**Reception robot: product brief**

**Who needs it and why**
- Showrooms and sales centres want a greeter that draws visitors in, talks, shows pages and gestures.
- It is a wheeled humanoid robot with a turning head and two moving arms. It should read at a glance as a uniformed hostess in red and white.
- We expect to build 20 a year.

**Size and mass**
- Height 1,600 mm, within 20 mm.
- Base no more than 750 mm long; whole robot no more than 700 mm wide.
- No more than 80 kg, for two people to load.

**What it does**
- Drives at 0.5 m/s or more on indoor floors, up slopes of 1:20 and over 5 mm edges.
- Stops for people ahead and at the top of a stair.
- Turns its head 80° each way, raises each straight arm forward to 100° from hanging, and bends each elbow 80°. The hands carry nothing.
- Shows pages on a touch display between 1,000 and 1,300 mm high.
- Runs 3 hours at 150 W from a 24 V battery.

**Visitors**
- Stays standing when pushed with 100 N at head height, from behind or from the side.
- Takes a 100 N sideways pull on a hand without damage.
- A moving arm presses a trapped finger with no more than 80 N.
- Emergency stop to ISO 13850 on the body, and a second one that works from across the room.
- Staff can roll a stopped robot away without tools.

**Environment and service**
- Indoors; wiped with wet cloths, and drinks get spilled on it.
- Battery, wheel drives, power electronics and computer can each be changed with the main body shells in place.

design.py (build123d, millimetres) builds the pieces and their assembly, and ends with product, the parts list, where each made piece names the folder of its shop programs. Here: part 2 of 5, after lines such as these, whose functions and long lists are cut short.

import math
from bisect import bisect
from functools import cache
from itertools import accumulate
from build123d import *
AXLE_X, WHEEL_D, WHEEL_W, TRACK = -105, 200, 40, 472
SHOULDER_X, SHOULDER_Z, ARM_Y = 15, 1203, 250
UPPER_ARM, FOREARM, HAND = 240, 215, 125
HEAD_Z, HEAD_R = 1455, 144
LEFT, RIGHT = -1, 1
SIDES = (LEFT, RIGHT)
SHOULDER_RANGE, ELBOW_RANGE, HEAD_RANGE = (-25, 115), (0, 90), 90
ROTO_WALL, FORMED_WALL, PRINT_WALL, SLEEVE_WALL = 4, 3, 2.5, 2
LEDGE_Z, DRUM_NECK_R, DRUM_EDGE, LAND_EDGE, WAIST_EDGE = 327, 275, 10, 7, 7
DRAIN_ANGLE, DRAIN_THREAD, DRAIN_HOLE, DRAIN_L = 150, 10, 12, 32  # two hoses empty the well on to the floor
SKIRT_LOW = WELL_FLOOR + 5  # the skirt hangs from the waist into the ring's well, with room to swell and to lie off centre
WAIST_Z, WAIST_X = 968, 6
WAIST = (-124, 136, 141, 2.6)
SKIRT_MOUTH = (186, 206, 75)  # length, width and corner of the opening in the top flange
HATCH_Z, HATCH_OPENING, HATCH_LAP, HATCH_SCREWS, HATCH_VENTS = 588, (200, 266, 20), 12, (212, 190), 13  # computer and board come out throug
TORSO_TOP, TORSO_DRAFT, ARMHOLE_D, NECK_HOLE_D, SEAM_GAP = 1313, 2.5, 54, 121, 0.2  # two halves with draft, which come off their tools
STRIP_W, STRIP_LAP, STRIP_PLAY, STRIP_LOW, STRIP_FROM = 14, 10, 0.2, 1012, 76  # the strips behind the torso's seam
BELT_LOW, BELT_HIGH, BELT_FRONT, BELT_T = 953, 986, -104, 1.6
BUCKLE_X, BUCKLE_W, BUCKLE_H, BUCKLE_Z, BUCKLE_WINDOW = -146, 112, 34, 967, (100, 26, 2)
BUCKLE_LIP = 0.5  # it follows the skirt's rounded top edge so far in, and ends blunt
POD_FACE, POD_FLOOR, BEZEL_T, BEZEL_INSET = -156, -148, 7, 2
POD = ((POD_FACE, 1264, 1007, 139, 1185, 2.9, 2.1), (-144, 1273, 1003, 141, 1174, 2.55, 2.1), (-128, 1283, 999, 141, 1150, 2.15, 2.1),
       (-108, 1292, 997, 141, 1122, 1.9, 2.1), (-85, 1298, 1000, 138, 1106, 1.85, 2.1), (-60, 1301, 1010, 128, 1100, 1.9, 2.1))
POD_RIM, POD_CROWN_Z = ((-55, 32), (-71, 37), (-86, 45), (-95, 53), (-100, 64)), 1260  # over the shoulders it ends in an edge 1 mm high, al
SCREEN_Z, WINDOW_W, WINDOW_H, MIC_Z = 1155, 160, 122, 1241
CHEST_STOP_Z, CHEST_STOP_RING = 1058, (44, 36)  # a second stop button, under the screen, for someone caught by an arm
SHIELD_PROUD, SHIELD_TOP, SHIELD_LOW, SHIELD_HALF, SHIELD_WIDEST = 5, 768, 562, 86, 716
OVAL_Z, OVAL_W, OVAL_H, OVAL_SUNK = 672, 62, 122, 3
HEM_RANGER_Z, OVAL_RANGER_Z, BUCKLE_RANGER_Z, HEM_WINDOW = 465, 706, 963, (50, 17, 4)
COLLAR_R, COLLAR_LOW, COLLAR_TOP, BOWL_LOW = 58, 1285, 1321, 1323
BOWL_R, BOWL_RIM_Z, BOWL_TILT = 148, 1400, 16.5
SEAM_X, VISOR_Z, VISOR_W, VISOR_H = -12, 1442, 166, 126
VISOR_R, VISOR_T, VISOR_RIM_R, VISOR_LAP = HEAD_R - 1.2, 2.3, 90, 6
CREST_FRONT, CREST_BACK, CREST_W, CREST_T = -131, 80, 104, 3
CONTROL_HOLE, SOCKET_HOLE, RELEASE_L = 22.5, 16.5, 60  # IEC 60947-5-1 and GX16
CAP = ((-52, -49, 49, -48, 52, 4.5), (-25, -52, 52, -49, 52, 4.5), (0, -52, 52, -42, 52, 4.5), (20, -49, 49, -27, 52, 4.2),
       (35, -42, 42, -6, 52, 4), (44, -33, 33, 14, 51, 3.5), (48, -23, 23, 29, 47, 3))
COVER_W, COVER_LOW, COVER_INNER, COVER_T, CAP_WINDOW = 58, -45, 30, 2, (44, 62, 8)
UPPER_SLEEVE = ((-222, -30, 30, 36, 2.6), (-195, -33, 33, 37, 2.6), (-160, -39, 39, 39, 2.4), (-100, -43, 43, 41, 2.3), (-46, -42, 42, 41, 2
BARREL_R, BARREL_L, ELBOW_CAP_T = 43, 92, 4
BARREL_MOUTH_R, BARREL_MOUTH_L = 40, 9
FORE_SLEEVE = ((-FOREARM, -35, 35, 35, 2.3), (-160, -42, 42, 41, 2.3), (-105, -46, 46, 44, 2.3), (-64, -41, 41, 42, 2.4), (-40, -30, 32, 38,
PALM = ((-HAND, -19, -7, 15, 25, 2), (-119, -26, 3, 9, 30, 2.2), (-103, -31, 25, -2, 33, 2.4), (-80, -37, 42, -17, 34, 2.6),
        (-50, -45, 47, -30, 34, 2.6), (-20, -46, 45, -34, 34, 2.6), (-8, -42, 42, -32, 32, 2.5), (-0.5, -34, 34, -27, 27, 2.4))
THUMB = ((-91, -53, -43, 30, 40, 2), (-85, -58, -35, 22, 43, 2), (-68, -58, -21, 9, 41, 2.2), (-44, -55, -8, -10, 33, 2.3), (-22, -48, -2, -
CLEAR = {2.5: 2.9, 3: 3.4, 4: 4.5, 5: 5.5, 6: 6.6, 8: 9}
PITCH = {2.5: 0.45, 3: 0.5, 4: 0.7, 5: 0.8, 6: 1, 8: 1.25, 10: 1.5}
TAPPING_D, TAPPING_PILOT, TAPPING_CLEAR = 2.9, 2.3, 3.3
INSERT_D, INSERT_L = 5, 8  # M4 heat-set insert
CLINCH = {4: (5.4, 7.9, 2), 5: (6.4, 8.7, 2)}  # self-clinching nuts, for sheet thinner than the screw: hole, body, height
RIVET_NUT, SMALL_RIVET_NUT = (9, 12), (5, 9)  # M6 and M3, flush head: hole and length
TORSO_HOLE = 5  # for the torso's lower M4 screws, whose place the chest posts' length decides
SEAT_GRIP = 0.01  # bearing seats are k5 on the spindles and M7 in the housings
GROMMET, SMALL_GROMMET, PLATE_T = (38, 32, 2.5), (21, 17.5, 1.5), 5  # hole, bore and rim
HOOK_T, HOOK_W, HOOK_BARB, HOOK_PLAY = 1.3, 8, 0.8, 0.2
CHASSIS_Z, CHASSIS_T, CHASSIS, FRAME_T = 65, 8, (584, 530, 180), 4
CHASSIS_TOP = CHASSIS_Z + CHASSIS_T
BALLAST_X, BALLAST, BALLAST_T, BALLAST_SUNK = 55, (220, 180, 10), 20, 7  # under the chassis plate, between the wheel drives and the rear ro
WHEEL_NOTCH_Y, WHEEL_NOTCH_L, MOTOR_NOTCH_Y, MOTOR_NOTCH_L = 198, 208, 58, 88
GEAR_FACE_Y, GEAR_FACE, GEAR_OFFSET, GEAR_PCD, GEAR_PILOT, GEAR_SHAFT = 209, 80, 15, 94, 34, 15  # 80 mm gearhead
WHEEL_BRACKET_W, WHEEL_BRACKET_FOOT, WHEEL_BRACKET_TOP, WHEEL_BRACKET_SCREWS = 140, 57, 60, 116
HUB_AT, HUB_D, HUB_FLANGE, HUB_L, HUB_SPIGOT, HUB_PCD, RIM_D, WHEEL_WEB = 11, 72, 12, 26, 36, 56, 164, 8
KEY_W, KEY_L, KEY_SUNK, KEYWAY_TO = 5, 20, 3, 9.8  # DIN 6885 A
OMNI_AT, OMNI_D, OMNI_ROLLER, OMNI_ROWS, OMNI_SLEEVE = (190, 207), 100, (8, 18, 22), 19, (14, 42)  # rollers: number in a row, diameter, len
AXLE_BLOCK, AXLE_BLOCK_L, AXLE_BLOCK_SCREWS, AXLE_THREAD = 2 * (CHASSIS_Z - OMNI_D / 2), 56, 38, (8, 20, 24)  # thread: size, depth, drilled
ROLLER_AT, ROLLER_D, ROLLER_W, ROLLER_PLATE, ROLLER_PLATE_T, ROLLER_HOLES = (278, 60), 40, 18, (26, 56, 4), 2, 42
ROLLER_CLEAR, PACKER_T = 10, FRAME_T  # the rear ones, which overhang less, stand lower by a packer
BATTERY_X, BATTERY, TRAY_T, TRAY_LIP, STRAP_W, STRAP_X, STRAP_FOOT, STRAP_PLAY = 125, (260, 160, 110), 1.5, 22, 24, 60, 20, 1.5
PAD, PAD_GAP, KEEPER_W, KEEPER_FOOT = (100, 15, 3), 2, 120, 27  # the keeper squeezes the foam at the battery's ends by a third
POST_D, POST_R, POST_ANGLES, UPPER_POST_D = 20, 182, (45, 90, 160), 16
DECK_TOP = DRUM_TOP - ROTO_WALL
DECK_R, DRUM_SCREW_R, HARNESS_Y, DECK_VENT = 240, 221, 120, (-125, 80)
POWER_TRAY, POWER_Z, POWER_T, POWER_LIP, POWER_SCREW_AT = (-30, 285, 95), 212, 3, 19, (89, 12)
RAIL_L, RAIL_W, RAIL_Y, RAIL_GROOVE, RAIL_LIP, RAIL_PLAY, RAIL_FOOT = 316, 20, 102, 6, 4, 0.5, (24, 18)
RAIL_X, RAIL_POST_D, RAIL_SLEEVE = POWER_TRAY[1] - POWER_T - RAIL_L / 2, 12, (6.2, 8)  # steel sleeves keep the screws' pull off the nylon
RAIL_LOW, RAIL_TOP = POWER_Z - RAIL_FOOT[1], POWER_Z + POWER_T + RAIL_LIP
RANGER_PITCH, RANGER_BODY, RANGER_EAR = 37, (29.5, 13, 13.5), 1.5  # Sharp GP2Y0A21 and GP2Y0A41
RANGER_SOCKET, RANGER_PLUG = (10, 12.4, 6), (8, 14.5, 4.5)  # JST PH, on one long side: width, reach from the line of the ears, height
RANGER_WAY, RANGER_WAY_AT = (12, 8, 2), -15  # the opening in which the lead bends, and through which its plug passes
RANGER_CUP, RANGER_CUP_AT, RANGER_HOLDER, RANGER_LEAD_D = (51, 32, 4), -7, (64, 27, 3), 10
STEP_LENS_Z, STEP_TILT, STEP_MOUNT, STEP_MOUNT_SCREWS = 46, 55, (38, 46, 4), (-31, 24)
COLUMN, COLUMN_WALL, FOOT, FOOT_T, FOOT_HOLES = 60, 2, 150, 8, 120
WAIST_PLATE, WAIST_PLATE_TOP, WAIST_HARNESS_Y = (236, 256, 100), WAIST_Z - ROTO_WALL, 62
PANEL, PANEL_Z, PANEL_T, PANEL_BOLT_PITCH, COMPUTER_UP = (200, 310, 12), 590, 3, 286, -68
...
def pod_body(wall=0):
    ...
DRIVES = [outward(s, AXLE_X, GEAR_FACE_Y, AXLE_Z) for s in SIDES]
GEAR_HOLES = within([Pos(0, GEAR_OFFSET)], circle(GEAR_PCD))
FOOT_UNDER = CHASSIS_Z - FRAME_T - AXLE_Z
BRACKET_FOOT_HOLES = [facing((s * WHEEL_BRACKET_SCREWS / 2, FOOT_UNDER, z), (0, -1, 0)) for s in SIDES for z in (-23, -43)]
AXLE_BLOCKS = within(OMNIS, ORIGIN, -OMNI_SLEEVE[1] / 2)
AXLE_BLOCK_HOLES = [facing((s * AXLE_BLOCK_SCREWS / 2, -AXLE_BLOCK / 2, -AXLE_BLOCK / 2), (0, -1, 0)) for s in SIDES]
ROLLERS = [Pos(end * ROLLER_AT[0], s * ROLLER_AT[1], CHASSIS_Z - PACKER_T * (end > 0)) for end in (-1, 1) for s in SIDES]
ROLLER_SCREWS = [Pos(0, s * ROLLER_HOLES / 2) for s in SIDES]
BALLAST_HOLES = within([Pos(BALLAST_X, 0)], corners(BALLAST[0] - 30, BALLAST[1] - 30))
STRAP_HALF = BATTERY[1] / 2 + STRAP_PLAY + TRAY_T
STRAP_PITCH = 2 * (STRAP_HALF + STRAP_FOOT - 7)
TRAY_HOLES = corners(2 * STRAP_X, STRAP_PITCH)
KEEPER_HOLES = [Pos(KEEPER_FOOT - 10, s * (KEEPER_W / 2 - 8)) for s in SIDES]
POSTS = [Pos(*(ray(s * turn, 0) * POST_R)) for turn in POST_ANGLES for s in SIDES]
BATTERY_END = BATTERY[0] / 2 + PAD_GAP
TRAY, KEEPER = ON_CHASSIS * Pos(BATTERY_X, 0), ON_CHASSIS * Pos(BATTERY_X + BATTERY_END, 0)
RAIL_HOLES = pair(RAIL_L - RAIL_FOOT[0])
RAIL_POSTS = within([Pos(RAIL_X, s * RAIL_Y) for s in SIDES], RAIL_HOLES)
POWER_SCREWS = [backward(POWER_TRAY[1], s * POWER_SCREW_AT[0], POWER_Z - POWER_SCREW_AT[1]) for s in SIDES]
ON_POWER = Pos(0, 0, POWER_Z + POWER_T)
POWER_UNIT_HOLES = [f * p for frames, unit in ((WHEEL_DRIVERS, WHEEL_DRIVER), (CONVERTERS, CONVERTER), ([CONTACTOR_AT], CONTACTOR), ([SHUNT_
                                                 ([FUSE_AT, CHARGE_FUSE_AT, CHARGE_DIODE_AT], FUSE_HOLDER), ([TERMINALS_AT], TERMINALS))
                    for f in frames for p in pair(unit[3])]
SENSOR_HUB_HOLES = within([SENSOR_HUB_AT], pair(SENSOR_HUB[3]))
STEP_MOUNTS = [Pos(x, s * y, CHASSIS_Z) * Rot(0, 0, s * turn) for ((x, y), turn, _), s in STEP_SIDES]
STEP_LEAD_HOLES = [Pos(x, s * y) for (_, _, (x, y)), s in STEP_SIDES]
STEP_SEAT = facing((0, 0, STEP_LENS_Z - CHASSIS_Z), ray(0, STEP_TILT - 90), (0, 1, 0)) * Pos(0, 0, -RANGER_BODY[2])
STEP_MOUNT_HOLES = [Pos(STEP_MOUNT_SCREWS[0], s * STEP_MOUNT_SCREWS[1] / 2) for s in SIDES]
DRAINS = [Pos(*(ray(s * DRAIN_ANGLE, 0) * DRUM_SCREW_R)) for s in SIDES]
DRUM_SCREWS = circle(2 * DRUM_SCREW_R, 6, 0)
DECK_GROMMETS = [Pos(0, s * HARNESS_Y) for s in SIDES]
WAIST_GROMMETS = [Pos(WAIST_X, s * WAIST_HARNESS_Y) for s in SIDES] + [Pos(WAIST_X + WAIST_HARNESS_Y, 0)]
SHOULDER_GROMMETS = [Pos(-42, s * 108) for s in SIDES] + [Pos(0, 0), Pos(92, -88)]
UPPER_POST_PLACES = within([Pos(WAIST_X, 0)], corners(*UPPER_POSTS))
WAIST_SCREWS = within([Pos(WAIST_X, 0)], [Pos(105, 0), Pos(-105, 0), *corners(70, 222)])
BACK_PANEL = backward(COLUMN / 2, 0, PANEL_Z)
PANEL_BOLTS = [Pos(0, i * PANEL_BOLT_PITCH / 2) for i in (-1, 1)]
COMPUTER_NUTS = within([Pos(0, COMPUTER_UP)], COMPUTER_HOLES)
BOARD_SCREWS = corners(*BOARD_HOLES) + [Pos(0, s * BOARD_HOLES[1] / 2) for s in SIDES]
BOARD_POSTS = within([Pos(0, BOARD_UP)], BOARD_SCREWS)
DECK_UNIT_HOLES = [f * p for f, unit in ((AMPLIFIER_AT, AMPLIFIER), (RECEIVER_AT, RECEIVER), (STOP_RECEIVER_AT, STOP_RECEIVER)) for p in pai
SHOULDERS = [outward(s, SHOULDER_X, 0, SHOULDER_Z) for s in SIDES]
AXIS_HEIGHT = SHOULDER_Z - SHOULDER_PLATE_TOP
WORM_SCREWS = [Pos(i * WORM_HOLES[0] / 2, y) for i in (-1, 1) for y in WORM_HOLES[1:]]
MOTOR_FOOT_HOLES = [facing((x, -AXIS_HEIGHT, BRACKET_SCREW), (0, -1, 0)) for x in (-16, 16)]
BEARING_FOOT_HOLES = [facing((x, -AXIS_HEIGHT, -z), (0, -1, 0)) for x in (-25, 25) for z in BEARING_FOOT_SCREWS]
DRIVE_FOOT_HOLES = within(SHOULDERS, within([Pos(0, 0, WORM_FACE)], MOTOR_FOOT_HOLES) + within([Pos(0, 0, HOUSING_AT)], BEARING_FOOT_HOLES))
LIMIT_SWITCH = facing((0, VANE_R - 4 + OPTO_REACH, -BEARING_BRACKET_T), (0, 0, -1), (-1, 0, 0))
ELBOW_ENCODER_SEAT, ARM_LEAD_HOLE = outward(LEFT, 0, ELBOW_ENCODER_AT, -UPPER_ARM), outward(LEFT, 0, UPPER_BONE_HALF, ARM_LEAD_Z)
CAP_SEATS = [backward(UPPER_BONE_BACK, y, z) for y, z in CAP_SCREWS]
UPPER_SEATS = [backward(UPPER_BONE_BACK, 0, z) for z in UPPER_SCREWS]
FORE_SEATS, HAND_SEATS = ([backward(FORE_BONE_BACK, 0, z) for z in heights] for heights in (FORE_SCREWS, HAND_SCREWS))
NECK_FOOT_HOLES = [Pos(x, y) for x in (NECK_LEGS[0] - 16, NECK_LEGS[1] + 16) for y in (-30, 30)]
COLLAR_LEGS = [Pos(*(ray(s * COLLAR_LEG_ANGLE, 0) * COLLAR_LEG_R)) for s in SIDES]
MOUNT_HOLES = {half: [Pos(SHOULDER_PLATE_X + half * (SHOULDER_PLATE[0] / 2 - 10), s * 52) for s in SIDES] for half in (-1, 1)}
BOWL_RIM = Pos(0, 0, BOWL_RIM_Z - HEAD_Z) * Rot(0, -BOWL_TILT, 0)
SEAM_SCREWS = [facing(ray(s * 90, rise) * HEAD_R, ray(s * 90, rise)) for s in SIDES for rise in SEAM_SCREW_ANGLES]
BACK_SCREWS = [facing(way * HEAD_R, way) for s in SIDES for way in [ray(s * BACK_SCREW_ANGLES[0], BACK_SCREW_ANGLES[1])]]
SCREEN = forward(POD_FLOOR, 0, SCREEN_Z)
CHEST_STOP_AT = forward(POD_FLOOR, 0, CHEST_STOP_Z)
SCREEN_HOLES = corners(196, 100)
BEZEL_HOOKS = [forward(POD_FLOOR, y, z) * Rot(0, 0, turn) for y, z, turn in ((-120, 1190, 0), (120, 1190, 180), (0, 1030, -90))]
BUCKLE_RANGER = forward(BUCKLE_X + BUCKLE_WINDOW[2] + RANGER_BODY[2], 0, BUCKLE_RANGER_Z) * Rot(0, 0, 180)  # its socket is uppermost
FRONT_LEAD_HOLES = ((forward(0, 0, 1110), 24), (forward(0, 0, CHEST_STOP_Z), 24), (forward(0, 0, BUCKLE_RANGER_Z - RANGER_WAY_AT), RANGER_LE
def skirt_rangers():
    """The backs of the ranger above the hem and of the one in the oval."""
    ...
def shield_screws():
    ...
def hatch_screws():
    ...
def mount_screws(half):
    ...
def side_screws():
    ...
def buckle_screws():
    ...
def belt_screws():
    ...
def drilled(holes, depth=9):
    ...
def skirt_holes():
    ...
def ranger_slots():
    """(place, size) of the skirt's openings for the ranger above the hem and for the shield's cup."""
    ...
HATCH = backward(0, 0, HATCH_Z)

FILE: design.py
def make_skirt():
    with BuildPart() as part:
        add(skirt_body())
        add(skirt_body(ROTO_WALL), mode=Mode.SUBTRACT)
        block(-300, 300, -300, 300, 0, SKIRT_LOW, Mode.SUBTRACT)
        slabs([Pos(WAIST_X, 0)], SKIRT_MOUTH, WAIST_PLATE_TOP - 1, WAIST_Z + 1, Mode.SUBTRACT)
        for place, size in ranger_slots():
            slabs([place], size, -10, 30, Mode.SUBTRACT)
        slabs([HATCH], HATCH_OPENING, 120, 260, Mode.SUBTRACT)
        drilled(skirt_holes(), 7)
    return part.part


def make_hatch():
    """Covers the way in to the controller board and the computer, and lets their heat out"""
    length, height, corner = HATCH_OPENING
    with BuildPart() as part:
        slabs([HATCH], (length + 2 * HATCH_LAP, height + 2 * HATCH_LAP, corner + HATCH_LAP), 120, 260)
        add(skirt_body(-PRINT_WALL), mode=Mode.INTERSECT)
        add(skirt_body(), mode=Mode.SUBTRACT)
        slabs([HATCH * Pos(0, 14 * (k - (HATCH_VENTS - 1) / 2)) for k in range(HATCH_VENTS)], (100, 4, 1.5), 120, 260, Mode.SUBTRACT)
        bores(hatch_screws(), CLEAR[3], -5, 3)
    return part.part


def ranger_seat(place, depth, height):
    """The pilot holes of a ranger, the room beside it for its socket and plug, and the way for its lead, in the part being built."""
    bores(within([place], pair(RANGER_PITCH)), TAPPING_PILOT, -depth, 1)
    slabs([place * Pos(0, RANGER_WAY_AT / 2)], (RANGER_WAY[0], RANGER_WAY[1] - RANGER_WAY_AT, RANGER_WAY[2]), 0, height, Mode.SUBTRACT)
    slabs([place * Pos(0, RANGER_WAY_AT)], RANGER_WAY, -depth - 10, 0, Mode.SUBTRACT)


def make_ranger_holder():
    """Bonded inside the skirt, where it lines the window; the ranger is screwed on from behind, and its socket hangs free."""
    place = skirt_rangers()[0]
    with BuildPart() as part:
        slabs([place], RANGER_HOLDER, RANGER_EAR, 30)
        add(skirt_body(ROTO_WALL), mode=Mode.INTERSECT)
        with BuildPart():
            slabs([place], (HEM_WINDOW[0] - 0.6, HEM_WINDOW[1] - 0.6, HEM_WINDOW[2] - 0.3), RANGER_EAR, 30)
            add(skirt_body(), mode=Mode.INTERSECT)
        slabs([place], (RANGER_BODY[0] + 0.8, RANGER_BODY[1] + 0.8, 0.3), 0, 30, Mode.SUBTRACT)
        slabs([place * Pos(0, -RANGER_PLUG[1])], (RANGER_WAY[0], 2 * RANGER_PLUG[1], 1), 0, RANGER_SOCKET[2] + 1, Mode.SUBTRACT)
        bores(within([place], pair(RANGER_PITCH)), TAPPING_PILOT, 0, 10)
    return part.part


def oval_prism(grow=0):
    outline = oval(OVAL_Z - OVAL_H / 2 - grow, OVAL_Z + OVAL_H / 2 + grow, -OVAL_W / 2 - grow, OVAL_W / 2 + grow, 2.3)
    return Solid.extrude(FRONT_VIEW.offset(-260) * outline, (140, 0, 0))


def make_shield():
    """The raised fairing under the arch; it carries the middle ranger behind the oval."""
    place = skirt_rangers()[1]
    with BuildPart() as part:
        extrude(FRONT_VIEW.offset(-260) * oval(SHIELD_LOW, SHIELD_TOP, -SHIELD_HALF, SHIELD_HALF, (1.8, 1.55), SHIELD_WIDEST), 150, dir=(1, 0, 0))
        add(skirt_body(-SHIELD_PROUD), mode=Mode.INTERSECT)
        add(skirt_body(), mode=Mode.SUBTRACT)
        with BuildPart():
            slabs([place * Pos(0, RANGER_CUP_AT)], RANGER_CUP, -7, 30)
            add(skirt_body(-1), mode=Mode.INTERSECT)
        with BuildPart(mode=Mode.SUBTRACT):
            add(oval_prism(0.3))
            add(skirt_body(OVAL_SUNK - SHIELD_PROUD), mode=Mode.SUBTRACT)
        slabs([place], (RANGER_PITCH + 10, RANGER_BODY[1] + 1, 2), 0, 40, Mode.SUBTRACT)
        ranger_seat(place, 7, 40)
        bores(shield_screws(), CLEAR[3], -1, 8)
    return part.part


def make_oval():
    with BuildPart() as part:
        add(oval_prism())
        add(skirt_body(-SHIELD_PROUD - 1.5), mode=Mode.INTERSECT)
        add(skirt_body(OVAL_SUNK - SHIELD_PROUD), mode=Mode.SUBTRACT)
        slabs([skirt_rangers()[1]], (RANGER_PITCH + 5, RANGER_BODY[1] + 1, 2), 0, 40, Mode.SUBTRACT)
        bores(shield_screws(), 7, 0, SHIELD_PROUD - 0.2)  # room for the screws' heads
    return part.part


def torso_holes(half):
    sawn = [(f * Pos(0, 0, 194), ARMHOLE_D) for f in SHOULDERS]
    screws = [(p, CLEAR[4]) for p in mount_screws(half)] + [(p, TORSO_HOLE) for p in (side_screws() if half > 0 else buckle_screws())]
    return sawn + screws + ([(STOP_AT, CONTROL_HOLE)] if half > 0 else [(p * Pos(0, 0, 123), d) for p, d in FRONT_LEAD_HOLES])


def torso_half(half):
    with BuildPart() as part:
        add(torso_form(half))
        add(torso_form(half, FORMED_WALL), mode=Mode.SUBTRACT)
        split(bisect_by=Plane((SHOULDER_X + half * SEAM_GAP / 2, 0, 0), z_dir=(half, 0, 0)), keep=Keep.TOP)
        bores(ORIGIN, NECK_HOLE_D, COLLAR_LOW - 1, TORSO_TOP + 1)
        drilled(torso_holes(half), 12)
    return part.part


def make_torso_front():
    return torso_half(-1)


def make_torso_back():
    return torso_half(1)


def make_left_seam_strip():
    """Bonded inside the torso's back; the front slides over its lap and lies flush, so that the seam shuts to a hairline"""
    armhole, span = SHOULDERS[:1], (-STRIP_FROM, -220, STRIP_LOW, TORSO_TOP)
    with BuildPart() as part:
        block(SHOULDER_X, SHOULDER_X + STRIP_W, *span)
        rounds(armhole, ARMHOLE_D + 2 * STRIP_W, 150, 220)
        split(bisect_by=Plane.YZ.offset(SHOULDER_X), keep=Keep.TOP)
        add(torso_body(1, FORMED_WALL), mode=Mode.INTERSECT)
        add(torso_body(1, 2 * FORMED_WALL), mode=Mode.SUBTRACT)
        with BuildPart():
            block(SHOULDER_X - STRIP_LAP, SHOULDER_X, *span)
            add(torso_body(-1, FORMED_WALL + STRIP_PLAY), mode=Mode.INTERSECT)
            add(torso_body(-1, FORMED_WALL + PRINT_WALL), mode=Mode.SUBTRACT)
        slabs([armhole[0] * Pos(-ARMHOLE_D / 2, 0)], (2 * ARMHOLE_D + 2, ARMHOLE_D + 2, ARMHOLE_D / 2), 150, 220, Mode.SUBTRACT)  # slides on past the housing
    return part.part


def make_right_seam_strip():
    with BuildPart() as part:
        add(mirror(make_left_seam_strip(), Plane.XZ, mode=Mode.PRIVATE))
    return part.part


def insert_places(screws):
    return [p * Pos(0, 0, -FORMED_WALL - 0.5) for p in screws]


def insert_holes(screws):
    bores(insert_places(screws), INSERT_D, -INSERT_L, 2)
    bores(insert_places(screws), CLEAR[4], -INSERT_L - 6, 0)


def shell_mount(half):
    """A cored block under the shoulder plate that fills out to the shell and takes its screws"""
    under, edge = SHOULDER_PLATE_TOP - PLATE_T, MOUNT_HOLES[half][0].position.X - half * 8
    with BuildPart() as part:
        block(edge, half * 200, -82, 82, under - 22, under)
        add(torso_body(half, FORMED_WALL), mode=Mode.INTERSECT)
        block(edge + half * 4, half * 200, -42, 42, under - 22, under - 4, Mode.SUBTRACT)
        insert_holes(mount_screws(half))
        bores(MOUNT_HOLES[half], TAPPING_PILOT, under - 14, under)
        slabs(within(NECK_FOOT_HOLES, [Pos(-half * 4, 0)]), MOUNT_NOTCH, under - 4, under, Mode.SUBTRACT)  # open notches, clear of the neck bridge's screws
    return part.part


def make_chest_mount():
    return shell_mount(-1)


def make_back_mount():
    return shell_mount(1)


WAIST_RING_LOW = WAIST_Z + WAIST_FLOAT


def make_waist_ring():
    """Stands on the waist plate by six legs through the skirt's flange, locates the torso's rim and takes its lower screws"""
    front, back, half, fullness = WAIST
    low = WAIST_RING_LOW
    with BuildPart() as part:
        for inset, start, mode in ((FORMED_WALL + 4, 0, Mode.ADD), (FORMED_WALL + 7, WAIST_RING_T, Mode.SUBTRACT)):
            extrude(Pos(0, 0, low + start) * oval(front + inset, back - inset, inset - half, half - inset, fullness, SHOULDER_X), WAIST_RING_H, dir=(0, 0, 1), mode=mode)
        with BuildPart():
            for s in SIDES:
                block(SIDE_SCREW_AT[0] - 7, SIDE_SCREW_AT[0] + 7, s * 120, s * 160, low + 1, SIDE_SCREW_AT[1] + 8)
            add(torso_body(1, FORMED_WALL), mode=Mode.INTERSECT)
        with BuildPart():
            for s in SIDES:
                block(-140, -99, s * (BUCKLE_SCREW_AT[0] - 9), s * (BUCKLE_SCREW_AT[0] + 7), low + 1, BUCKLE_SCREW_AT[1] + 8)
            add(torso_body(-1, FORMED_WALL), mode=Mode.INTERSECT)
        rounds(WAIST_SCREWS, WAIST_LEG_D, WAIST_PLATE_TOP, low)
        slabs([Pos(WAIST_X, 0)], SKIRT_MOUTH, low, low + 50, Mode.SUBTRACT)
        block(-130, -100, -8, 8, low + WAIST_RING_T, low + 20, Mode.SUBTRACT)  # the buckle's lead
        bores(WAIST_SCREWS, CLEAR[4], WAIST_PLATE_TOP, low + 20)
        insert_holes(side_screws() + buckle_screws())
    return part.part


def make_belt():
    """Sprung round the waist from behind."""
    with BuildPart() as part:
        add(belt_body(BELT_T))
        add(belt_body(0), mode=Mode.SUBTRACT)
        split(bisect_by=Plane((BELT_FRONT, 0, 0), z_dir=(1, 0, 0)), keep=Keep.TOP)
        with BuildPart():
            rounds(belt_screws(), 8, -4, -0.8)
            add(skirt_body(), mode=Mode.SUBTRACT)
        bores(belt_screws(), CLEAR[3], -5, 2)
    return part.part


BUCKLE = forward(BUCKLE_X, 0, BUCKLE_Z)


def make_buckle():
    length, height, t = BUCKLE_WINDOW
    with BuildPart() as part:
        slabs([BUCKLE], (BUCKLE_W, BUCKLE_H, 4), -40, 0)
        fillet(part.edges().group_by(Axis.X)[0], 1.5)
        block(-127, 0, -100, 100, WAIST_Z - 0.5, WAIST_Z + 1, Mode.SUBTRACT)  # bridges the seam
        front, back, half, fullness = WAIST
        lip = oval(front + BUCKLE_LIP, back - BUCKLE_LIP, BUCKLE_LIP - half, half - BUCKLE_LIP, fullness)
        extrude(Pos(0, 0, WAIST_Z) * lip, WAIST_EDGE, dir=(0, 0, -1), mode=Mode.SUBTRACT)
        add(skirt_body(), mode=Mode.SUBTRACT)
        add(torso_body(-1), mode=Mode.SUBTRACT)
        slabs([BUCKLE], (length + 0.4, height + 0.4, 2), -t, 1, Mode.SUBTRACT)
        slabs([BUCKLE], (length - 4, height - 4, 2), -t - RANGER_BODY[2], 0, Mode.SUBTRACT)
        ranger_seat(BUCKLE_RANGER, 10, RANGER_BODY[2] - 3)
        bores(buckle_screws(), CLEAR[4], -2, 10)
        bores(buckle_screws(), 8, SEAT_T, 30)
    return part.part


def make_buckle_window():
    with BuildPart() as part:
        slabs(ORIGIN, (*BUCKLE_WINDOW[:2], 2), -BUCKLE_WINDOW[2], 0)
        bores(within([Pos(0, BUCKLE_RANGER_Z - BUCKLE_Z)], pair(20)), 9, -5, 1)  # the ranger's two lenses
        bores(within([Pos(0, BUCKLE_SCREW_AT[1] - BUCKLE_Z - 0.5)], pair(2 * BUCKLE_SCREW_AT[0] + 3)), CLEAR[4], -5, 1)  # a key reaches the screws behind
    return part.part


def hooks(places, length, catch):
    """Snap hooks that reach from z = length through a wall and catch under z = -catch, on the edge at x = 0, in the part being built."""
    back, face = -HOOK_PLAY - HOOK_T, -HOOK_PLAY
    side = turned([(back, length), (face, length), (face, HOOK_PLAY - catch), (HOOK_BARB, -catch - HOOK_BARB), (HOOK_BARB, -catch - 1), (back + 0.8, -catch - 4), (back, -catch - 4)])
    add([p * Solid.extrude(Pos(0, -HOOK_W / 2) * side, (0, HOOK_W, 0)) for p in places])


def make_chest_pod():
    with BuildPart() as part:
        add(pod_body())
        with BuildPart(mode=Mode.SUBTRACT):
            add(pod_body(PRINT_WALL))
            block(-200, POD_FLOOR + PRINT_WALL, -200, 200, 900, 1400, Mode.SUBTRACT)
            block(-95, 0, -200, 200, POD_CROWN_Z, 1400, Mode.SUBTRACT)
        extrude(FRONT_VIEW.offset(POD_FLOOR) * pod_outline(POD[0], 5), 10, dir=(-1, 0, 0), mode=Mode.SUBTRACT)
        with BuildPart():
            rounds(mount_screws(-1), 15, -3, 40)
            block(-200, POD_FLOOR + 1, -200, 200, 900, 1400, Mode.SUBTRACT)
        rounds(within([SCREEN], SCREEN_HOLES), 9, -9, -1)
        rounds([CHEST_STOP_AT], CHEST_STOP_RING[0], -40, -1)  # a ring leads a blow on the stop button to the torso
        add(torso_body(-1), mode=Mode.SUBTRACT)
        with BuildSketch(Plane.XY.offset(POD_CROWN_Z)):
            with BuildLine():
                Spline(*POD_RIM)
                Polyline(POD_RIM[-1], (POD_RIM[0][0], POD_RIM[-1][1]), POD_RIM[0])
            make_face()
            mirror(about=Plane.XZ)
        extrude(amount=TORSO_TOP - POD_CROWN_Z, dir=(0, 0, 1), mode=Mode.SUBTRACT)
        slabs([SCREEN], (108, 116, 6), -10, 1, Mode.SUBTRACT)
        bores([forward(POD_FLOOR, 0, MIC_Z)], 9, -10, 1)
        bores([CHEST_STOP_AT], CHEST_STOP_RING[1], -40, -PRINT_WALL)
        bores([CHEST_STOP_AT], CONTROL_HOLE, -10, 1)
        bores(mount_screws(-1), CLEAR[4], -2, 10)
        bores(mount_screws(-1), 9, SEAT_T, 45)
        bores(within([SCREEN], SCREEN_HOLES), TAPPING_PILOT, -10, 1)
        slabs(within(BEZEL_HOOKS, [Pos(-1.5, 0)]), (3, HOOK_W + 1, 0.3), -PRINT_WALL - 0.5, 1, Mode.SUBTRACT)
    return part.part


def make_bezel():
    face = POD_FACE - BEZEL_T
    with BuildPart() as part:
        for x, inset in ((POD_FACE, BEZEL_INSET), (POD_FACE - 4, BEZEL_INSET + 1.5), (face, BEZEL_INSET + 7)):
            with BuildSketch(FRONT_VIEW.offset(x)):
                add(pod_outline(POD[0], inset))
        loft()
        extrude(FRONT_VIEW.offset(face + 3) * pod_outline(POD[0], BEZEL_INSET + 7), 5, dir=(1, 0, 0), mode=Mode.SUBTRACT)
        for x, grow in ((face, 3), (face + 3, 0)):
            with BuildSketch(FRONT_VIEW.offset(x)), Locations((SCREEN_Z, 0)):
                Rectangle(WINDOW_H + grow, WINDOW_W + grow)
        loft(mode=Mode.SUBTRACT)
        bores([forward(face, 0, CHEST_STOP_Z)], CHEST_STOP_RING[0], -5, 1)  # passes over the stop button's head
        hooks(BEZEL_HOOKS, POD_FLOOR - face - 2, PRINT_WALL)
        microphone = forward(face, 0, MIC_Z)
        rounds([microphone], 14, -9, -2)
        bores([microphone], 9.8, -9, -3)
        bores([microphone], 3, -4, 1)
        add(microphone * Solid.make_cone(1, 7, 1.5, Plane((0, 0, -1.5))), mode=Mode.SUBTRACT)
    return part.part


def make_collar():
    """Stands on the neck bridge, so that either half of the torso comes off with the head in place."""
    with BuildPart() as part:
        rounds(ORIGIN, 2 * COLLAR_R, COLLAR_LOW, COLLAR_TOP)
        fillet(part.edges().sort_by(Axis.Z)[-1], 1.5)
        bores(ORIGIN, 2 * (COLLAR_R - PRINT_WALL), COLLAR_LOW, COLLAR_TOP - PRINT_WALL)
        bores(ORIGIN, NECK_FLANGE_D + 4, COLLAR_LOW, COLLAR_TOP)
        rounds(COLLAR_LEGS, 10, NECK_TOP, COLLAR_TOP - 1)
        for s in SIDES:  # a web ties each leg to the wall
            slabs([Rot(0, 0, s * COLLAR_LEG_ANGLE) * Pos((COLLAR_LEG_R + COLLAR_R) / 2, 0)], (COLLAR_R - COLLAR_LEG_R - 2, 3, 0.5), COLLAR_LOW, COLLAR_TOP - 2)
        bores(COLLAR_LEGS, TAPPING_PILOT, NECK_TOP, NECK_TOP + 13)
    return part.part


# ---------------------------------------------------------------- head, about its centre
def ball(radius, mode=Mode.ADD):
    return add(Solid.make_sphere(radius), mode=mode)


VISOR_BACK = -math.sqrt(VISOR_R ** 2 - VISOR_RIM_R ** 2)


def visor_blank(grow=0):
    """A cap of a ball, cut straight above and below; grown, it is the visor's rebate with its way in from behind."""
    with BuildPart() as cap:
        ball(VISOR_R)
        rounds([forward(VISOR_BACK + 30 * grow, 0, 0)], 2 * VISOR_RIM_R + 1, 0, 60, Mode.INTERSECT)
        half = VISOR_H / 2 + VISOR_LAP + grow
        block(-200, 0, -200, 200, VISOR_Z - HEAD_Z - half, VISOR_Z - HEAD_Z + half, Mode.INTERSECT)
    return cap.part


def make_visor():
    with BuildPart() as part:
        add(visor_blank())
        ball(VISOR_R - VISOR_T, Mode.SUBTRACT)
    return part.part


LAP_R, LAP_L = HEAD_R - PRINT_WALL - 0.7, 21


def helmet_section(x0, x1, inside=None):
    """The helmet's wall between two stations, to revolve about X; inside thickens it in to that radius."""
    with BuildSketch(Plane.XZ, mode=Mode.PRIVATE) as section:
        Circle(HEAD_R)
        with BuildSketch(mode=Mode.SUBTRACT):
            Circle(HEAD_R - PRINT_WALL)
            Rectangle(400, 2 * (inside or HEAD_R), mode=Mode.INTERSECT)
        with Locations(((x0 + x1) / 2, -100)):
            Rectangle(x1 - x0, 200, mode=Mode.INTERSECT)
    return section.sketch


def make_helmet_front():
    seam = [backward(SEAM_X, 0, 0)]
    with BuildPart() as part:
        revolve(helmet_section(-200, SEAM_X), Axis.X)
        split(bisect_by=Plane(BOWL_RIM), keep=Keep.TOP)
        with BuildPart():  # the lap that the back is screwed to
            rounds(SEAM_SCREWS, 10, -11, -2)
            rounds(seam, 2 * LAP_R, 0, LAP_L, Mode.INTERSECT)
            inner = LAP_R - PRINT_WALL
            add(seam[0] * Solid.revolve(turned([(inner, -8), (LAP_R + 1, -8), (LAP_R + 1, 0), (LAP_R - 0.3, 0), (LAP_R - 0.3, LAP_L), (inner, LAP_L)]), 360, Axis.Z))
            split(bisect_by=Plane(BOWL_RIM).offset(10), keep=Keep.TOP)
        add(visor_blank(0.4), mode=Mode.SUBTRACT)
        window = oval(VISOR_Z - HEAD_Z - VISOR_H / 2, VISOR_Z - HEAD_Z + VISOR_H / 2, -VISOR_W / 2, VISOR_W / 2, 2.6)
        extrude(FRONT_VIEW.offset(-160) * window, 90, dir=(1, 0, 0), mode=Mode.SUBTRACT)
        bores(SEAM_SCREWS, TAPPING_PILOT, -12, 0)
    return part.part


def make_helmet_back():
    with BuildPart() as part:
        revolve(helmet_section(SEAM_X, 200, LAP_R), Axis.X)
        split(bisect_by=Plane(BOWL_RIM), keep=Keep.TOP)
        bores(SEAM_SCREWS + BACK_SCREWS, TAPPING_CLEAR, -6, 1)
    return part.part

def make_crest():
    """Its rim stands square to the helmet, and so has the full thickness all round."""
    plan = [oval_point(CREST_FRONT, CREST_BACK, -CREST_W / 2, CREST_W / 2, 2.8, math.tau * k / 60) for k in range(60)]
    foot = [Vector(x, y, math.sqrt(HEAD_R ** 2 - x * x - y * y)) for x, y in plan]
    with BuildPart() as part:
        for z in (HEAD_R / 4, HEAD_R + 2 * CREST_T):  # a cone from the head's centre through the crest's foot
            with BuildSketch(Plane.XY.offset(z)):
                add(Face(Wire([Edge.make_spline([Vector(p.X, p.Y) * (z / p.Z) for p in foot], periodic=True, parameters=list(range(len(foot) + 1)))])))
        loft(ruled=True)
        add(Rot(90, 0, 0) * Solid.make_sphere(HEAD_R + CREST_T), mode=Mode.INTERSECT)
        add(Rot(90, 0, 0) * Solid.make_sphere(HEAD_R), mode=Mode.SUBTRACT)
    return part.part


def make_chin_bowl():
    floor = BOWL_LOW - HEAD_Z
    seat_r = math.sqrt((HEAD_R - PRINT_WALL) ** 2 - ((HEAD_Z - BOWL_RIM_Z) * math.cos(math.radians(BOWL_TILT))) ** 2)
    rim = Plane(BOWL_RIM).shift_origin(Plane(BOWL_RIM).z_dir * Plane(BOWL_RIM).origin.dot(Plane(BOWL_RIM).z_dir))
    with BuildPart() as part:
        ball(BOWL_R)
        split(bisect_by=rim, keep=Keep.BOTTOM)
        split(bisect_by=Plane.XY.offset(floor), keep=Keep.TOP)
        with BuildPart(mode=Mode.SUBTRACT):
            ball(BOWL_R - PRINT_WALL)
            split(bisect_by=rim.offset(-3), keep=Keep.BOTTOM)
            split(bisect_by=Plane.XY.offset(floor + BOWL_FLOOR), keep=Keep.TOP)
        bores([Location(rim)], 2 * (seat_r - 6), -4, 1)
        with BuildPart():  # the lip that locates the helmet
            with BuildSketch(rim):
                Circle(seat_r - 1.2)
                Circle(seat_r - 4, mode=Mode.SUBTRACT)
            extrude(amount=4, dir=(0, 0, 1))
            block(-200, -80, -200, 200, -200, 200, Mode.SUBTRACT)
        heads = [(place * Pos(0, 0, -17)).position for place in BACK_SCREWS]
        with BuildPart():  # two stays reach up to the helmet's back screws
            rounds(BACK_SCREWS, 12, -24, 0)
            for head in heads:
                rounds([Pos(head.X, head.Y)], STAY_D, -80, head.Z)
            ball(HEAD_R - PRINT_WALL, Mode.INTERSECT)
        with BuildPart():  # their feet, and webs that lead a push on the helmet to the neck
            for head in heads:
                rounds([Pos(head.X, head.Y)], STAY_D, -120, -70)
                reach = math.hypot(head.X, head.Y)
                web = turned([(STAY_WEB_FROM, floor + 1), (reach, floor + 1), (reach, head.Z - 12), (STAY_WEB_FROM, floor + BOWL_FLOOR + 2)])
                extrude(Rot(0, 0, math.degrees(math.atan2(head.Y, head.X))) * web, STAY_WEB / 2, both=True)
            ball(BOWL_R - 1, Mode.INTERSECT)
        bores(BACK_SCREWS, TAPPING_PILOT, -15, 0)
        bores(circle(HEAD_PCD), CLEAR[4], floor, floor + BOWL_FLOOR)
        bores(ORIGIN, NECK_BORE + 4, floor, floor + BOWL_FLOOR)
    return part.part


# ---------------------------------------------------------------- arm covers, about their joints
def screw_seats(seats, body, clear):
    """Bosses from a cover's back wall in to the channel, for sunk screws, in the part being built."""
    with BuildPart() as bosses:
        rounds(seats, 11, 0, 40)
        add(body, mode=Mode.INTERSECT)
    add(bosses.part)
    bores(seats, clear, -1, 10)
    bores(seats, 6.5, SEAT_T, 45)


def cover_strip(grow=0):
    with BuildPart() as strip:
        slabs([outward(LEFT, 0, 0, COVER_LOW + 60)], (COVER_W + 2 * grow, 120 + 2 * grow, 4), -COVER_INNER - grow, 70)
    return strip.part


def make_left_shoulder_cap():
    axis = [outward(LEFT, 0, 0, 0)]
    with BuildPart() as part:
        add(sculpt(CAP))
        add(sculpt(CAP, PRINT_WALL + 1, (-1, -PRINT_WALL)), mode=Mode.SUBTRACT)
        screw_seats(CAP_SEATS, sculpt(CAP, 1.5), CLEAR[3])
        with BuildPart(mode=Mode.SUBTRACT):  # the cover's bed
            add(cover_strip(0.3))
            add(sculpt(CAP, 1, (0, -1)), mode=Mode.SUBTRACT)
        bores(axis, FLANGE_D + 4, -60, -40)
        slabs([axis[0] * Pos(0, (CAP_WINDOW[0] - CAP_WINDOW[1]) / 2)], CAP_WINDOW, 0, 60, Mode.SUBTRACT)  # the way to the flange screws and the arm's plug
    return part.part


def make_right_shoulder_cap():
    with BuildPart() as part:
        add(mirror(make_left_shoulder_cap(), Plane.XZ, mode=Mode.PRIVATE))
    return part.part


def make_shoulder_cover():
    """Closes the way to the flange screws and the arm's plug; the same piece fits both arms."""
    with BuildPart() as part:
        add(cover_strip())
        add(sculpt(CAP, 1 - COVER_T, (0, COVER_T - 1)), mode=Mode.INTERSECT)
        add(sculpt(CAP, 1, (0, -1)), mode=Mode.SUBTRACT)
    return part.part


def fan(start, end, radius):
    """The face that covers radius from one turn of the forearm to another, for a sketch about the elbow."""
    return Face(Wire.make_polygon([(0, 0), *(ray(-90 - t, 0) * 1.5 * radius for t in (end, (start + end) / 2, start))]))


def make_upper_sleeve():
    elbow, rib_r = [outward(LEFT, 0, 0, -UPPER_ARM)], BARREL_R - 4
    half, margin = BARREL_L / 2 - ELBOW_CAP_T, math.degrees(math.asin(FORE_BONE_BACK / rib_r)) + 7
    start, end = ELBOW_RANGE[0] - margin, ELBOW_RANGE[1] + margin
    with BuildPart() as part:
        add(sculpt(UPPER_SLEEVE))
        rounds(elbow, 2 * BARREL_R, -half, half)
        add(sculpt(UPPER_SLEEVE, SLEEVE_WALL, (-1, 1)), mode=Mode.SUBTRACT)
        bores(elbow, 2 * BARREL_MOUTH_R, -half, half)
        bores(elbow, 2 * (BARREL_R - SLEEVE_WALL), BARREL_MOUTH_L - half, half - BARREL_MOUTH_L)
        for s in SIDES:  # the forearm's fork runs in two ribbed slots, whose ends it never reaches
            slot = Plane(outward(LEFT, 0, s * (FORK_IN + FORE_T / 2), -UPPER_ARM))
            with BuildSketch(slot):
                Circle(BARREL_R - 1)
                Circle(rib_r, mode=Mode.SUBTRACT)
                add(fan(start - 12, end + 12, BARREL_R), mode=Mode.INTERSECT)
            extrude(amount=FORE_T / 2 + FORK_PLAY + 1.5, both=True)
            with BuildSketch(slot):
                add(fan(start, end, BARREL_R))
            extrude(amount=FORE_T / 2 + FORK_PLAY, both=True, mode=Mode.SUBTRACT)
        width, depth = ELBOW_LUG
        with BuildPart():  # two lugs carry the encoder
            slabs(within([ELBOW_ENCODER_SEAT], pair(ELBOW_ENCODER_PITCH + width)), (2 * width, width, width / 2 - 0.5), -depth, 0)
            rounds(elbow, 2 * BARREL_R - SLEEVE_WALL, -half, half, Mode.INTERSECT)
        bores(within([ELBOW_ENCODER_SEAT], pair(ELBOW_ENCODER_PITCH)), TAPPING_PILOT, -depth, 0)
        screw_seats(UPPER_SEATS, sculpt(UPPER_SLEEVE, 1), CLEAR[3])
    return part.part


def make_elbow_cap():
    plug = BARREL_MOUTH_R - 0.3
    with BuildPart() as part:
        revolve(turned([(0, ELBOW_CAP_T), (BARREL_R, ELBOW_CAP_T), (BARREL_R, 0), (plug, 0), (plug, -2), (plug - 0.6, -3), (plug - 2, -3), (plug - 2, 1.5), (0, 1.5)]), Axis.Z)
        fillet(part.edges().sort_by(Axis.Z)[-1], 3)
        places = [Rot(0, 0, turn) * Pos(BARREL_MOUTH_R - 0.2, 0) for turn in (30, 150, 270)]
        slabs(within(places, [Pos(-2, 0)]), (4, HOOK_W + 3, 0.5), -4, 1.5, Mode.SUBTRACT)
        hooks(places, 2, BARREL_MOUTH_L)
    return part.part


def make_forearm_sleeve():
    with BuildPart() as part:
        add(sculpt(FORE_SLEEVE))
        add(sculpt(FORE_SLEEVE, SLEEVE_WALL, (SLEEVE_WALL, 1)), mode=Mode.SUBTRACT)
        bores([outward(LEFT, 0, 0, 0)], 2 * BARREL_R + 4, -60, 60)
        slabs([Pos(STUB_X, 0, -FOREARM)], (STUB[0] + 2, STUB[1] + 2, STUB[2]), -1, 5, Mode.SUBTRACT)
        screw_seats(FORE_SEATS + HAND_SEATS, sculpt(FORE_SLEEVE, 1), CLEAR[3])
    return part.part


def make_left_mitten():
    """About the wrist; its stub lies in the forearm's channel."""
    with BuildPart() as part:
        add([sculpt(PALM), sculpt(THUMB)])
        add([sculpt(PALM[1:], SLEEVE_WALL, (0, -3)), sculpt(THUMB[1:-1], SLEEVE_WALL)], mode=Mode.SUBTRACT)
        slabs([Pos(STUB_X, 0)], STUB, -2, STUB_L)
        bores([Pos(STUB_X, s * 12) for s in SIDES], 10, -5, STUB_L)  # powder runs out here
        bores(within([Pos(0, 0, FOREARM)], HAND_SEATS), TAPPING_PILOT, -16, 0)
    return part.part


def make_right_mitten():
    with BuildPart() as part:
        add(mirror(make_left_mitten(), Plane.XZ, mode=Mode.PRIVATE))
    return part.part


# ================================================================ chassis and frame
# Tapped holes are drawn at the thread's diameter.
def make_chassis_plate():
    with BuildPart() as part:
        slabs(ORIGIN, CHASSIS, CHASSIS_Z, CHASSIS_TOP)
        cut = dict(z0=CHASSIS_Z, z1=CHASSIS_TOP, mode=Mode.SUBTRACT)
        slabs([Pos(AXLE_X, s * (WHEEL_NOTCH_Y + 50)) for s in SIDES], (WHEEL_NOTCH_L, 100, 6), **cut)
        slabs([Pos(AXLE_X, s * (MOTOR_NOTCH_Y + 100)) for s in SIDES], (MOTOR_NOTCH_L, 200, 10), **cut)
        slabs([Pos(OMNI_AT[0] + 46, s * (OMNI_AT[1] - OMNI_SLEEVE[1] / 2 + 50)) for s in SIDES], (OMNI_D + 100, 100, 6), **cut)
        through = (CHASSIS_Z, CHASSIS_TOP)
        bores(within(DRIVES, BRACKET_FOOT_HOLES, -FRAME_T) + within(AXLE_BLOCKS, AXLE_BLOCK_HOLES, -AXLE_BLOCK), 6, -CHASSIS_T, 0)
        bores(within(ROLLERS, ROLLER_SCREWS), 5, 0, CHASSIS_T + PACKER_T)
        bores(SENSOR_HUB_HOLES + within([TRAY], TRAY_HOLES) + within([KEEPER], KEEPER_HOLES), 4, -CHASSIS_T, 0)
        bores(within(STEP_MOUNTS, STEP_MOUNT_HOLES), 3, 0, CHASSIS_T)
        bores(POSTS + RAIL_POSTS, CLEAR[6], *through)
        bores(BALLAST_HOLES, 6, *through)
        bores(STEP_LEAD_HOLES + DRAINS, SMALL_GROMMET[0], *through)
    return part.part


def make_ballast_plate():
    """Weighs the robot down against a push from the side; its screws' heads are sunk."""
    low = CHASSIS_Z - BALLAST_T
    with BuildPart() as part:
        slabs([Pos(BALLAST_X, 0)], BALLAST, low, CHASSIS_Z)
        bores(BALLAST_HOLES, CLEAR[6], low, CHASSIS_Z)
        bores(BALLAST_HOLES, 11, low, low + BALLAST_SUNK)
    return part.part


def make_wheel_bracket():
    """About the axle, on the gearhead's face; its foot lies under the chassis plate, and bridges the motor's notch."""
    t = FRAME_T
    line = [(WHEEL_BRACKET_TOP, t / 2), (FOOT_UNDER + t / 2, t / 2), (FOOT_UNDER + t / 2, t - WHEEL_BRACKET_FOOT)]
    with BuildPart() as part:
        extrude(folded(line, t, Plane.YZ), WHEEL_BRACKET_W / 2, both=True)
        bores(ORIGIN, GEAR_PILOT + 0.4, 0, t)
        bores(GEAR_HOLES, CLEAR[6], 0, t)
        bores(BRACKET_FOOT_HOLES, CLEAR[6], -t, 0)
    return part.part


HUB_PROFILE = ((GEAR_SHAFT / 2 + 0.5, 0), (HUB_D / 2 - 0.5, 0), (HUB_D / 2, 0.5), (HUB_D / 2, HUB_FLANGE - 0.5), (HUB_D / 2 - 0.5, HUB_FLANGE),
               (HUB_SPIGOT / 2 - 0.05, HUB_FLANGE), (HUB_SPIGOT / 2 - 0.05, HUB_L - 1), (HUB_SPIGOT / 2 - 1.05, HUB_L),
               (GEAR_SHAFT / 2 + 0.5, HUB_L), (GEAR_SHAFT / 2, HUB_L - 0.5), (GEAR_SHAFT / 2, 0.5))


def make_wheel_hub():
    with BuildPart() as part:
        revolve(turned(HUB_PROFILE), Axis.Z)
        block(0, KEYWAY_TO, -KEY_W / 2, KEY_W / 2, 0, HUB_L, Mode.SUBTRACT)
        bores(circle(HUB_PCD), 6, 0, HUB_FLANGE)
    return part.part


def make_axle_block():
    """About an omni wheel's axle, on the face that its sleeve is clamped to."""
    with BuildPart() as part:
        block(-AXLE_BLOCK_L / 2, AXLE_BLOCK_L / 2, -AXLE_BLOCK / 2, AXLE_BLOCK / 2, -AXLE_BLOCK, 0)
        blind_threads(ORIGIN, *AXLE_THREAD)
        bores(AXLE_BLOCK_HOLES, CLEAR[6], -AXLE_BLOCK, 0)
    return part.part


def make_roller_packer():
    with BuildPart() as part:
        slabs(ORIGIN, ROLLER_PLATE, 0, PACKER_T)
        bores(ROLLER_SCREWS, CLEAR[5], 0, PACKER_T)
    return part.part


def make_step_mount():
    """Hangs under the chassis plate, and tilts a step ranger outward."""
    length, width, t = STEP_MOUNT
    heel = STEP_MOUNT_SCREWS[0] + 7
    with BuildPart() as part:
        block(heel, 0, -width / 2, width / 2, (STEP_SEAT * Pos(0, -RANGER_BODY[1] / 2)).position.Z, 0)
        split(bisect_by=Plane(STEP_SEAT), keep=Keep.BOTTOM)
        block(-length, heel, -width / 2, width / 2, -t, 0)
        fillet(part.edges().filter_by(Axis.Z).group_by(Axis.X)[0], 5)
        bores(within([STEP_SEAT], pair(RANGER_PITCH)), TAPPING_PILOT, -9, 0)
        bores(STEP_MOUNT_HOLES, CLEAR[3], -t, 0)
    return part.part


def make_power_tray():
    """Carries drivers, converters, contactor and fuses, and is drawn out through the door by its lip."""
    (front, back, half), t = POWER_TRAY, POWER_T
    with BuildPart() as part:
        extrude(folded([(front, POWER_Z + t / 2), (back - t / 2, POWER_Z + t / 2), (back - t / 2, POWER_Z - POWER_LIP)], t, Plane.XZ), half, both=True)
        bores(POWER_UNIT_HOLES, CLINCH[4][0], -t, 0)
        bores(POWER_SCREWS, CLEAR[4], -t, 0)
        bores([ON_POWER * Pos(front + 9, y) for y in (-45, -15, 15, 45)], CLEAR[5], -t, 0)  # for the harness's ties
    return part.part


RAIL_INSERTS = [face(end * RAIL_L / 2, POWER_SCREW_AT[0] - RAIL_Y, -POWER_SCREW_AT[1]) for face, end in ((forward, -1), (backward, 1))]


def make_tray_rail():
    """About the line of its posts, level with the tray's underside. Its ends are alike, so that it fits both sides."""
    edge, top, (foot_l, foot_h) = POWER_TRAY[2] - RAIL_Y, RAIL_TOP - POWER_Z, RAIL_FOOT
    inner, groove, mouth = edge - RAIL_GROOVE, POWER_T + RAIL_PLAY, POWER_T + 1
    with BuildPart() as part:
        block(-RAIL_L / 2, RAIL_L / 2, inner, inner + RAIL_W, -RAIL_LIP - 2, top)
        for end in (-1, 1):
            block(end * RAIL_L / 2, end * (RAIL_L / 2 - foot_l), inner - INSERT_D, inner + RAIL_W, -foot_h, -mouth)
        block(-RAIL_L, RAIL_L, inner, edge + RAIL_PLAY, 0, groove, Mode.SUBTRACT)
        for end in (-1, 1):  # lead-in, and room for the tray's bend
            with BuildSketch(Plane.XZ.offset(-edge - RAIL_PLAY)):
                Polygon(*[(end * RAIL_L / 2, -mouth), (end * RAIL_L / 2, groove + 2), (end * (RAIL_L / 2 - 8), groove), (end * (RAIL_L / 2 - 8), 0)][::end], align=None)
            extrude(amount=RAIL_W, mode=Mode.SUBTRACT)
        bores(RAIL_HOLES, RAIL_SLEEVE[1] + 0.3, -foot_h, top)
        bores(RAIL_INSERTS, INSERT_D, -INSERT_L, 0)
        bores(RAIL_INSERTS, CLEAR[4], -INSERT_L - 4, 0)
    return part.part


def make_battery_tray():
    """The battery slides in from behind, up to the lip."""
    t, half = TRAY_T, BATTERY_END
    with BuildPart() as part:
        extrude(folded([(-half - t / 2, TRAY_LIP), (-half - t / 2, t / 2), (half - 4, t / 2)], t, Plane.XZ), STRAP_HALF + STRAP_FOOT, both=True)
        bores(TRAY_HOLES, CLEAR[4], 0, t)
    return part.part


def make_battery_strap():
    """A hoop that the battery slides through freely."""
    t, half, top, end = TRAY_T, STRAP_HALF - TRAY_T / 2, BATTERY[2] + STRAP_PLAY + TRAY_T / 2, STRAP_HALF + STRAP_FOOT
    with BuildPart() as part:
        extrude(folded([(-end, t / 2), (-half, t / 2), (-half, top), (half, top), (half, t / 2), (end, t / 2)], t, Plane.YZ), STRAP_W / 2, both=True)
        bores([Pos(0, s * STRAP_PITCH / 2) for s in SIDES], CLEAR[4], 0, t)
    return part.part


def make_battery_keeper():
    """Pushed against the battery's end in its slots, and screwed down."""
    t = TRAY_T
    with BuildPart() as part:
        extrude(folded([(t / 2, TRAY_LIP), (t / 2, t / 2), (KEEPER_FOOT, t / 2)], t, Plane.XZ), KEEPER_W / 2, both=True)
        with BuildSketch(), Locations(*KEEPER_HOLES):
            SlotCenterToCenter(4, CLEAR[4])
        extrude(amount=t, mode=Mode.SUBTRACT)
    return part.part


POST_L, UPPER_POST_L = DECK_TOP - PLATE_T - CHASSIS_TOP, SHOULDER_PLATE_TOP - PLATE_T - WAIST_PLATE_TOP
RAIL_POST_L, POST_THREAD, POST_DRILL = RAIL_LOW - CHASSIS_TOP, 16, 20


def post(d, length):
    with BuildPart() as part:
        rounds(ORIGIN, d, 0, length)
        blind_threads([Rot(180, 0, 0), Pos(0, 0, length)], 6, POST_THREAD, POST_DRILL)
    return part.part


def blind_threads(places, d, thread, drill, pitch=None):
    """Tapped holes that go in against the z of each place, with their tap drill and its point, in the part being built."""
    core = (d - (pitch or PITCH[d])) / 2
    hole = Solid.revolve(turned([(0, 0), (d / 2, 0), (d / 2, -thread), (core, -thread), (core, -drill), (0, -drill - 0.6 * core)]), 360, Axis.Z)
    add([p * hole for p in places], mode=Mode.SUBTRACT)


def make_base_post():
    return post(POST_D, POST_L)


def make_rail_post():
    return post(RAIL_POST_D, RAIL_POST_L)


def make_chest_post():
    return post(UPPER_POST_D, UPPER_POST_L)


def make_deck():
    with BuildPart() as part:
        rounds(ORIGIN, 2 * DECK_R, -PLATE_T, 0)
        bores(POSTS, CLEAR[6], -PLATE_T, 0)
        bores(DRUM_SCREWS, 5, -PLATE_T, 0)
        bores(corners(FOOT_HOLES, FOOT_HOLES), CLEAR[8], -PLATE_T, 0)
        bores(DECK_UNIT_HOLES, 4, -PLATE_T, 0)
        bores(DECK_GROMMETS, GROMMET[0], -PLATE_T, 0)
        bores(DRAINS, DRAIN_THREAD, -PLATE_T, 0)
        bores([Pos(DECK_VENT[0], 0)], DECK_VENT[1], -PLATE_T, 0)  # cooling air; nothing electric lies under it
    return part.part


def make_column_foot():
    with BuildPart() as part:
        slabs(ORIGIN, (FOOT, FOOT, 10), 0, FOOT_T)
        bores(corners(FOOT_HOLES, FOOT_HOLES), 8, 0, FOOT_T)
        bores(ORIGIN, 30, 0, FOOT_T)  # vents the tube
    return part.part


COLUMN_L = WAIST_PLATE_TOP - PLATE_T - DECK_TOP - FOOT_T
COLUMN_CORNER = 2 * COLUMN_WALL
COLUMN_HOLES = [Pos(0, 0, -DECK_TOP - FOOT_T) * BACK_PANEL * p for p in PANEL_BOLTS]


def make_column_tube():
    with BuildPart() as part:
        slabs(ORIGIN, (COLUMN, COLUMN, COLUMN_CORNER), 0, COLUMN_L)
        slabs(ORIGIN, (COLUMN - 2 * COLUMN_WALL, COLUMN - 2 * COLUMN_WALL, COLUMN_CORNER - COLUMN_WALL), 0, COLUMN_L, Mode.SUBTRACT)
        bores(COLUMN_HOLES, RIVET_NUT[0], -COLUMN_WALL, 0)
    return part.part


def make_waist_plate():
    with BuildPart() as part:
        slabs([Pos(WAIST_X, 0)], WAIST_PLATE, -PLATE_T, 0)
        bores(WAIST_SCREWS, 4, -PLATE_T, 0)
        bores(UPPER_POST_PLACES, CLEAR[6], -PLATE_T, 0)
        bores(WAIST_GROMMETS, GROMMET[0], -PLATE_T, 0)
        bores(ORIGIN, 30, -PLATE_T, 0)
    return part.part


def make_board_panel():
    """Holds the computer and the controller board toward the hatch."""
    with BuildPart() as part:
        slabs(ORIGIN, PANEL, 0, PANEL_T)
        bores(PANEL_BOLTS, CLEAR[6], 0, PANEL_T)
        bores(BOARD_POSTS, STANDOFF_D, 0, PANEL_T)
        bores(COMPUTER_NUTS, CLINCH[4][0], 0, PANEL_T)
    return part.part


def make_controller_board():
    with BuildPart() as part:
        slabs(ORIGIN, BOARD, 0, BOARD_T)
        bores(BOARD_SCREWS, 3.2, 0, BOARD_T)
    return part.part


def make_shoulder_plate():
    with BuildPart() as part:
        slabs([Pos(SHOULDER_PLATE_X, 0)], SHOULDER_PLATE, -PLATE_T, 0)
        through = (-PLATE_T, 0)
        bores(UPPER_POST_PLACES, CLEAR[6], *through)
        bores([Pos(p.position.X, p.position.Y) for p in DRIVE_FOOT_HOLES], CLEAR[5], *through)
        bores(NECK_FOOT_HOLES, 5, *through)
        bores(MOUNT_HOLES[-1] + MOUNT_HOLES[1], TAPPING_CLEAR, *through)
        bores(SHOULDER_GROMMETS, GROMMET[0], *through)
        bores([Pos(SHOULDER_X, s * (WORM_FACE - WORM_BOX[2] / 2)) for s in SIDES], WORM_CAN[0] + 5, *through)
    return part.part


# ================================================================ shoulders
def make_motor_bracket():
    """About the shoulder's axis, on the gearbox's face. The gearbox's pilot sits in its bore; the clutch's Oldham disc takes what the two brackets differ by."""
    t = BRACKET_T
    with BuildPart() as part:
        extrude(folded([(WORM_TOP, t / 2), (t / 2 - AXIS_HEIGHT, t / 2), (t / 2 - AXIS_HEIGHT, BRACKET_FOOT)], t, Plane.YZ), MOTOR_BRACKET_W / 2, both=True)
        bores(ORIGIN, WORM_PILOT, 0, t)
        bores(WORM_SCREWS, CLEAR[4], 0, t)
        bores(MOTOR_FOOT_HOLES, CLINCH[5][0], -t, 0)
    return part.part


DOWELS = pair(HOUSING_PCD)
HOUSING_DOWELS = circle(HOUSING_PCD)  # two serve on the left, the other two on the right


def make_bearing_bracket():
    """About the shoulder's axis, on the housing's face. One dowel sits in a reamed hole, the other in a slot that points at it, so that their distance is free."""
    t = BEARING_BRACKET_T
    with BuildPart() as part:
        extrude(folded([(52, -t / 2), (t / 2 - AXIS_HEIGHT, -t / 2), (t / 2 - AXIS_HEIGHT, -BEARING_FOOT)], t, Plane.YZ, BEARING_BEND_R), BEARING_BRACKET_W / 2, both=True)
        bores(ORIGIN, HOUSING_LIP[0], -t, 0)
        bores(circle(HOUSING_PCD), 4, -t, 0)
        bores(DOWELS[:1], DOWEL_D, -t, 0)
        with BuildSketch(), Locations(DOWELS[1]):
            SlotOverall(*DOWEL_SLOT)
        extrude(amount=-t, mode=Mode.SUBTRACT)
        bores(pair(ENCODER_PITCH), 3, -t, 0)
        bores(within([LIMIT_SWITCH], pair(OPTO_PITCH)), 3, -t, 0)
        bores(BEARING_FOOT_HOLES, 5, -t, 0)
    return part.part


def housing_profile(length, d, flange, bearing, lip):
    """From the flange's face at z = 0: both bearings go into one bore, and lie between its lip and the bracket."""
    seat, big, r = (bearing[1] - SEAT_GRIP) / 2, flange[0] / 2, d / 2
    return ((seat + 0.5, 0), (big - 0.5, 0), (big, 0.5), (big, flange[1] - 0.5), (big - 0.5, flange[1]), (r, flange[1]), (r, length - 0.5), (r - 0.5, length),
            (lip[0] / 2, length), (lip[0] / 2, length - lip[1]), (seat, length - lip[1]), (seat, 0.5))


def sleeve_profile(bore, outside, length):
    r, big = bore / 2, outside / 2
    return ((r, 0), (big - 0.3, 0), (big, 0.3), (big, length - 0.3), (big - 0.3, length), (r, length))


SHOULDER_HOUSING_PROFILE = housing_profile(HOUSING_L, HOUSING_D, HOUSING_FLANGE, SHOULDER_BEARING, HOUSING_LIP)
SHOULDER_SEAT = HOUSING_L - HOUSING_LIP[1]
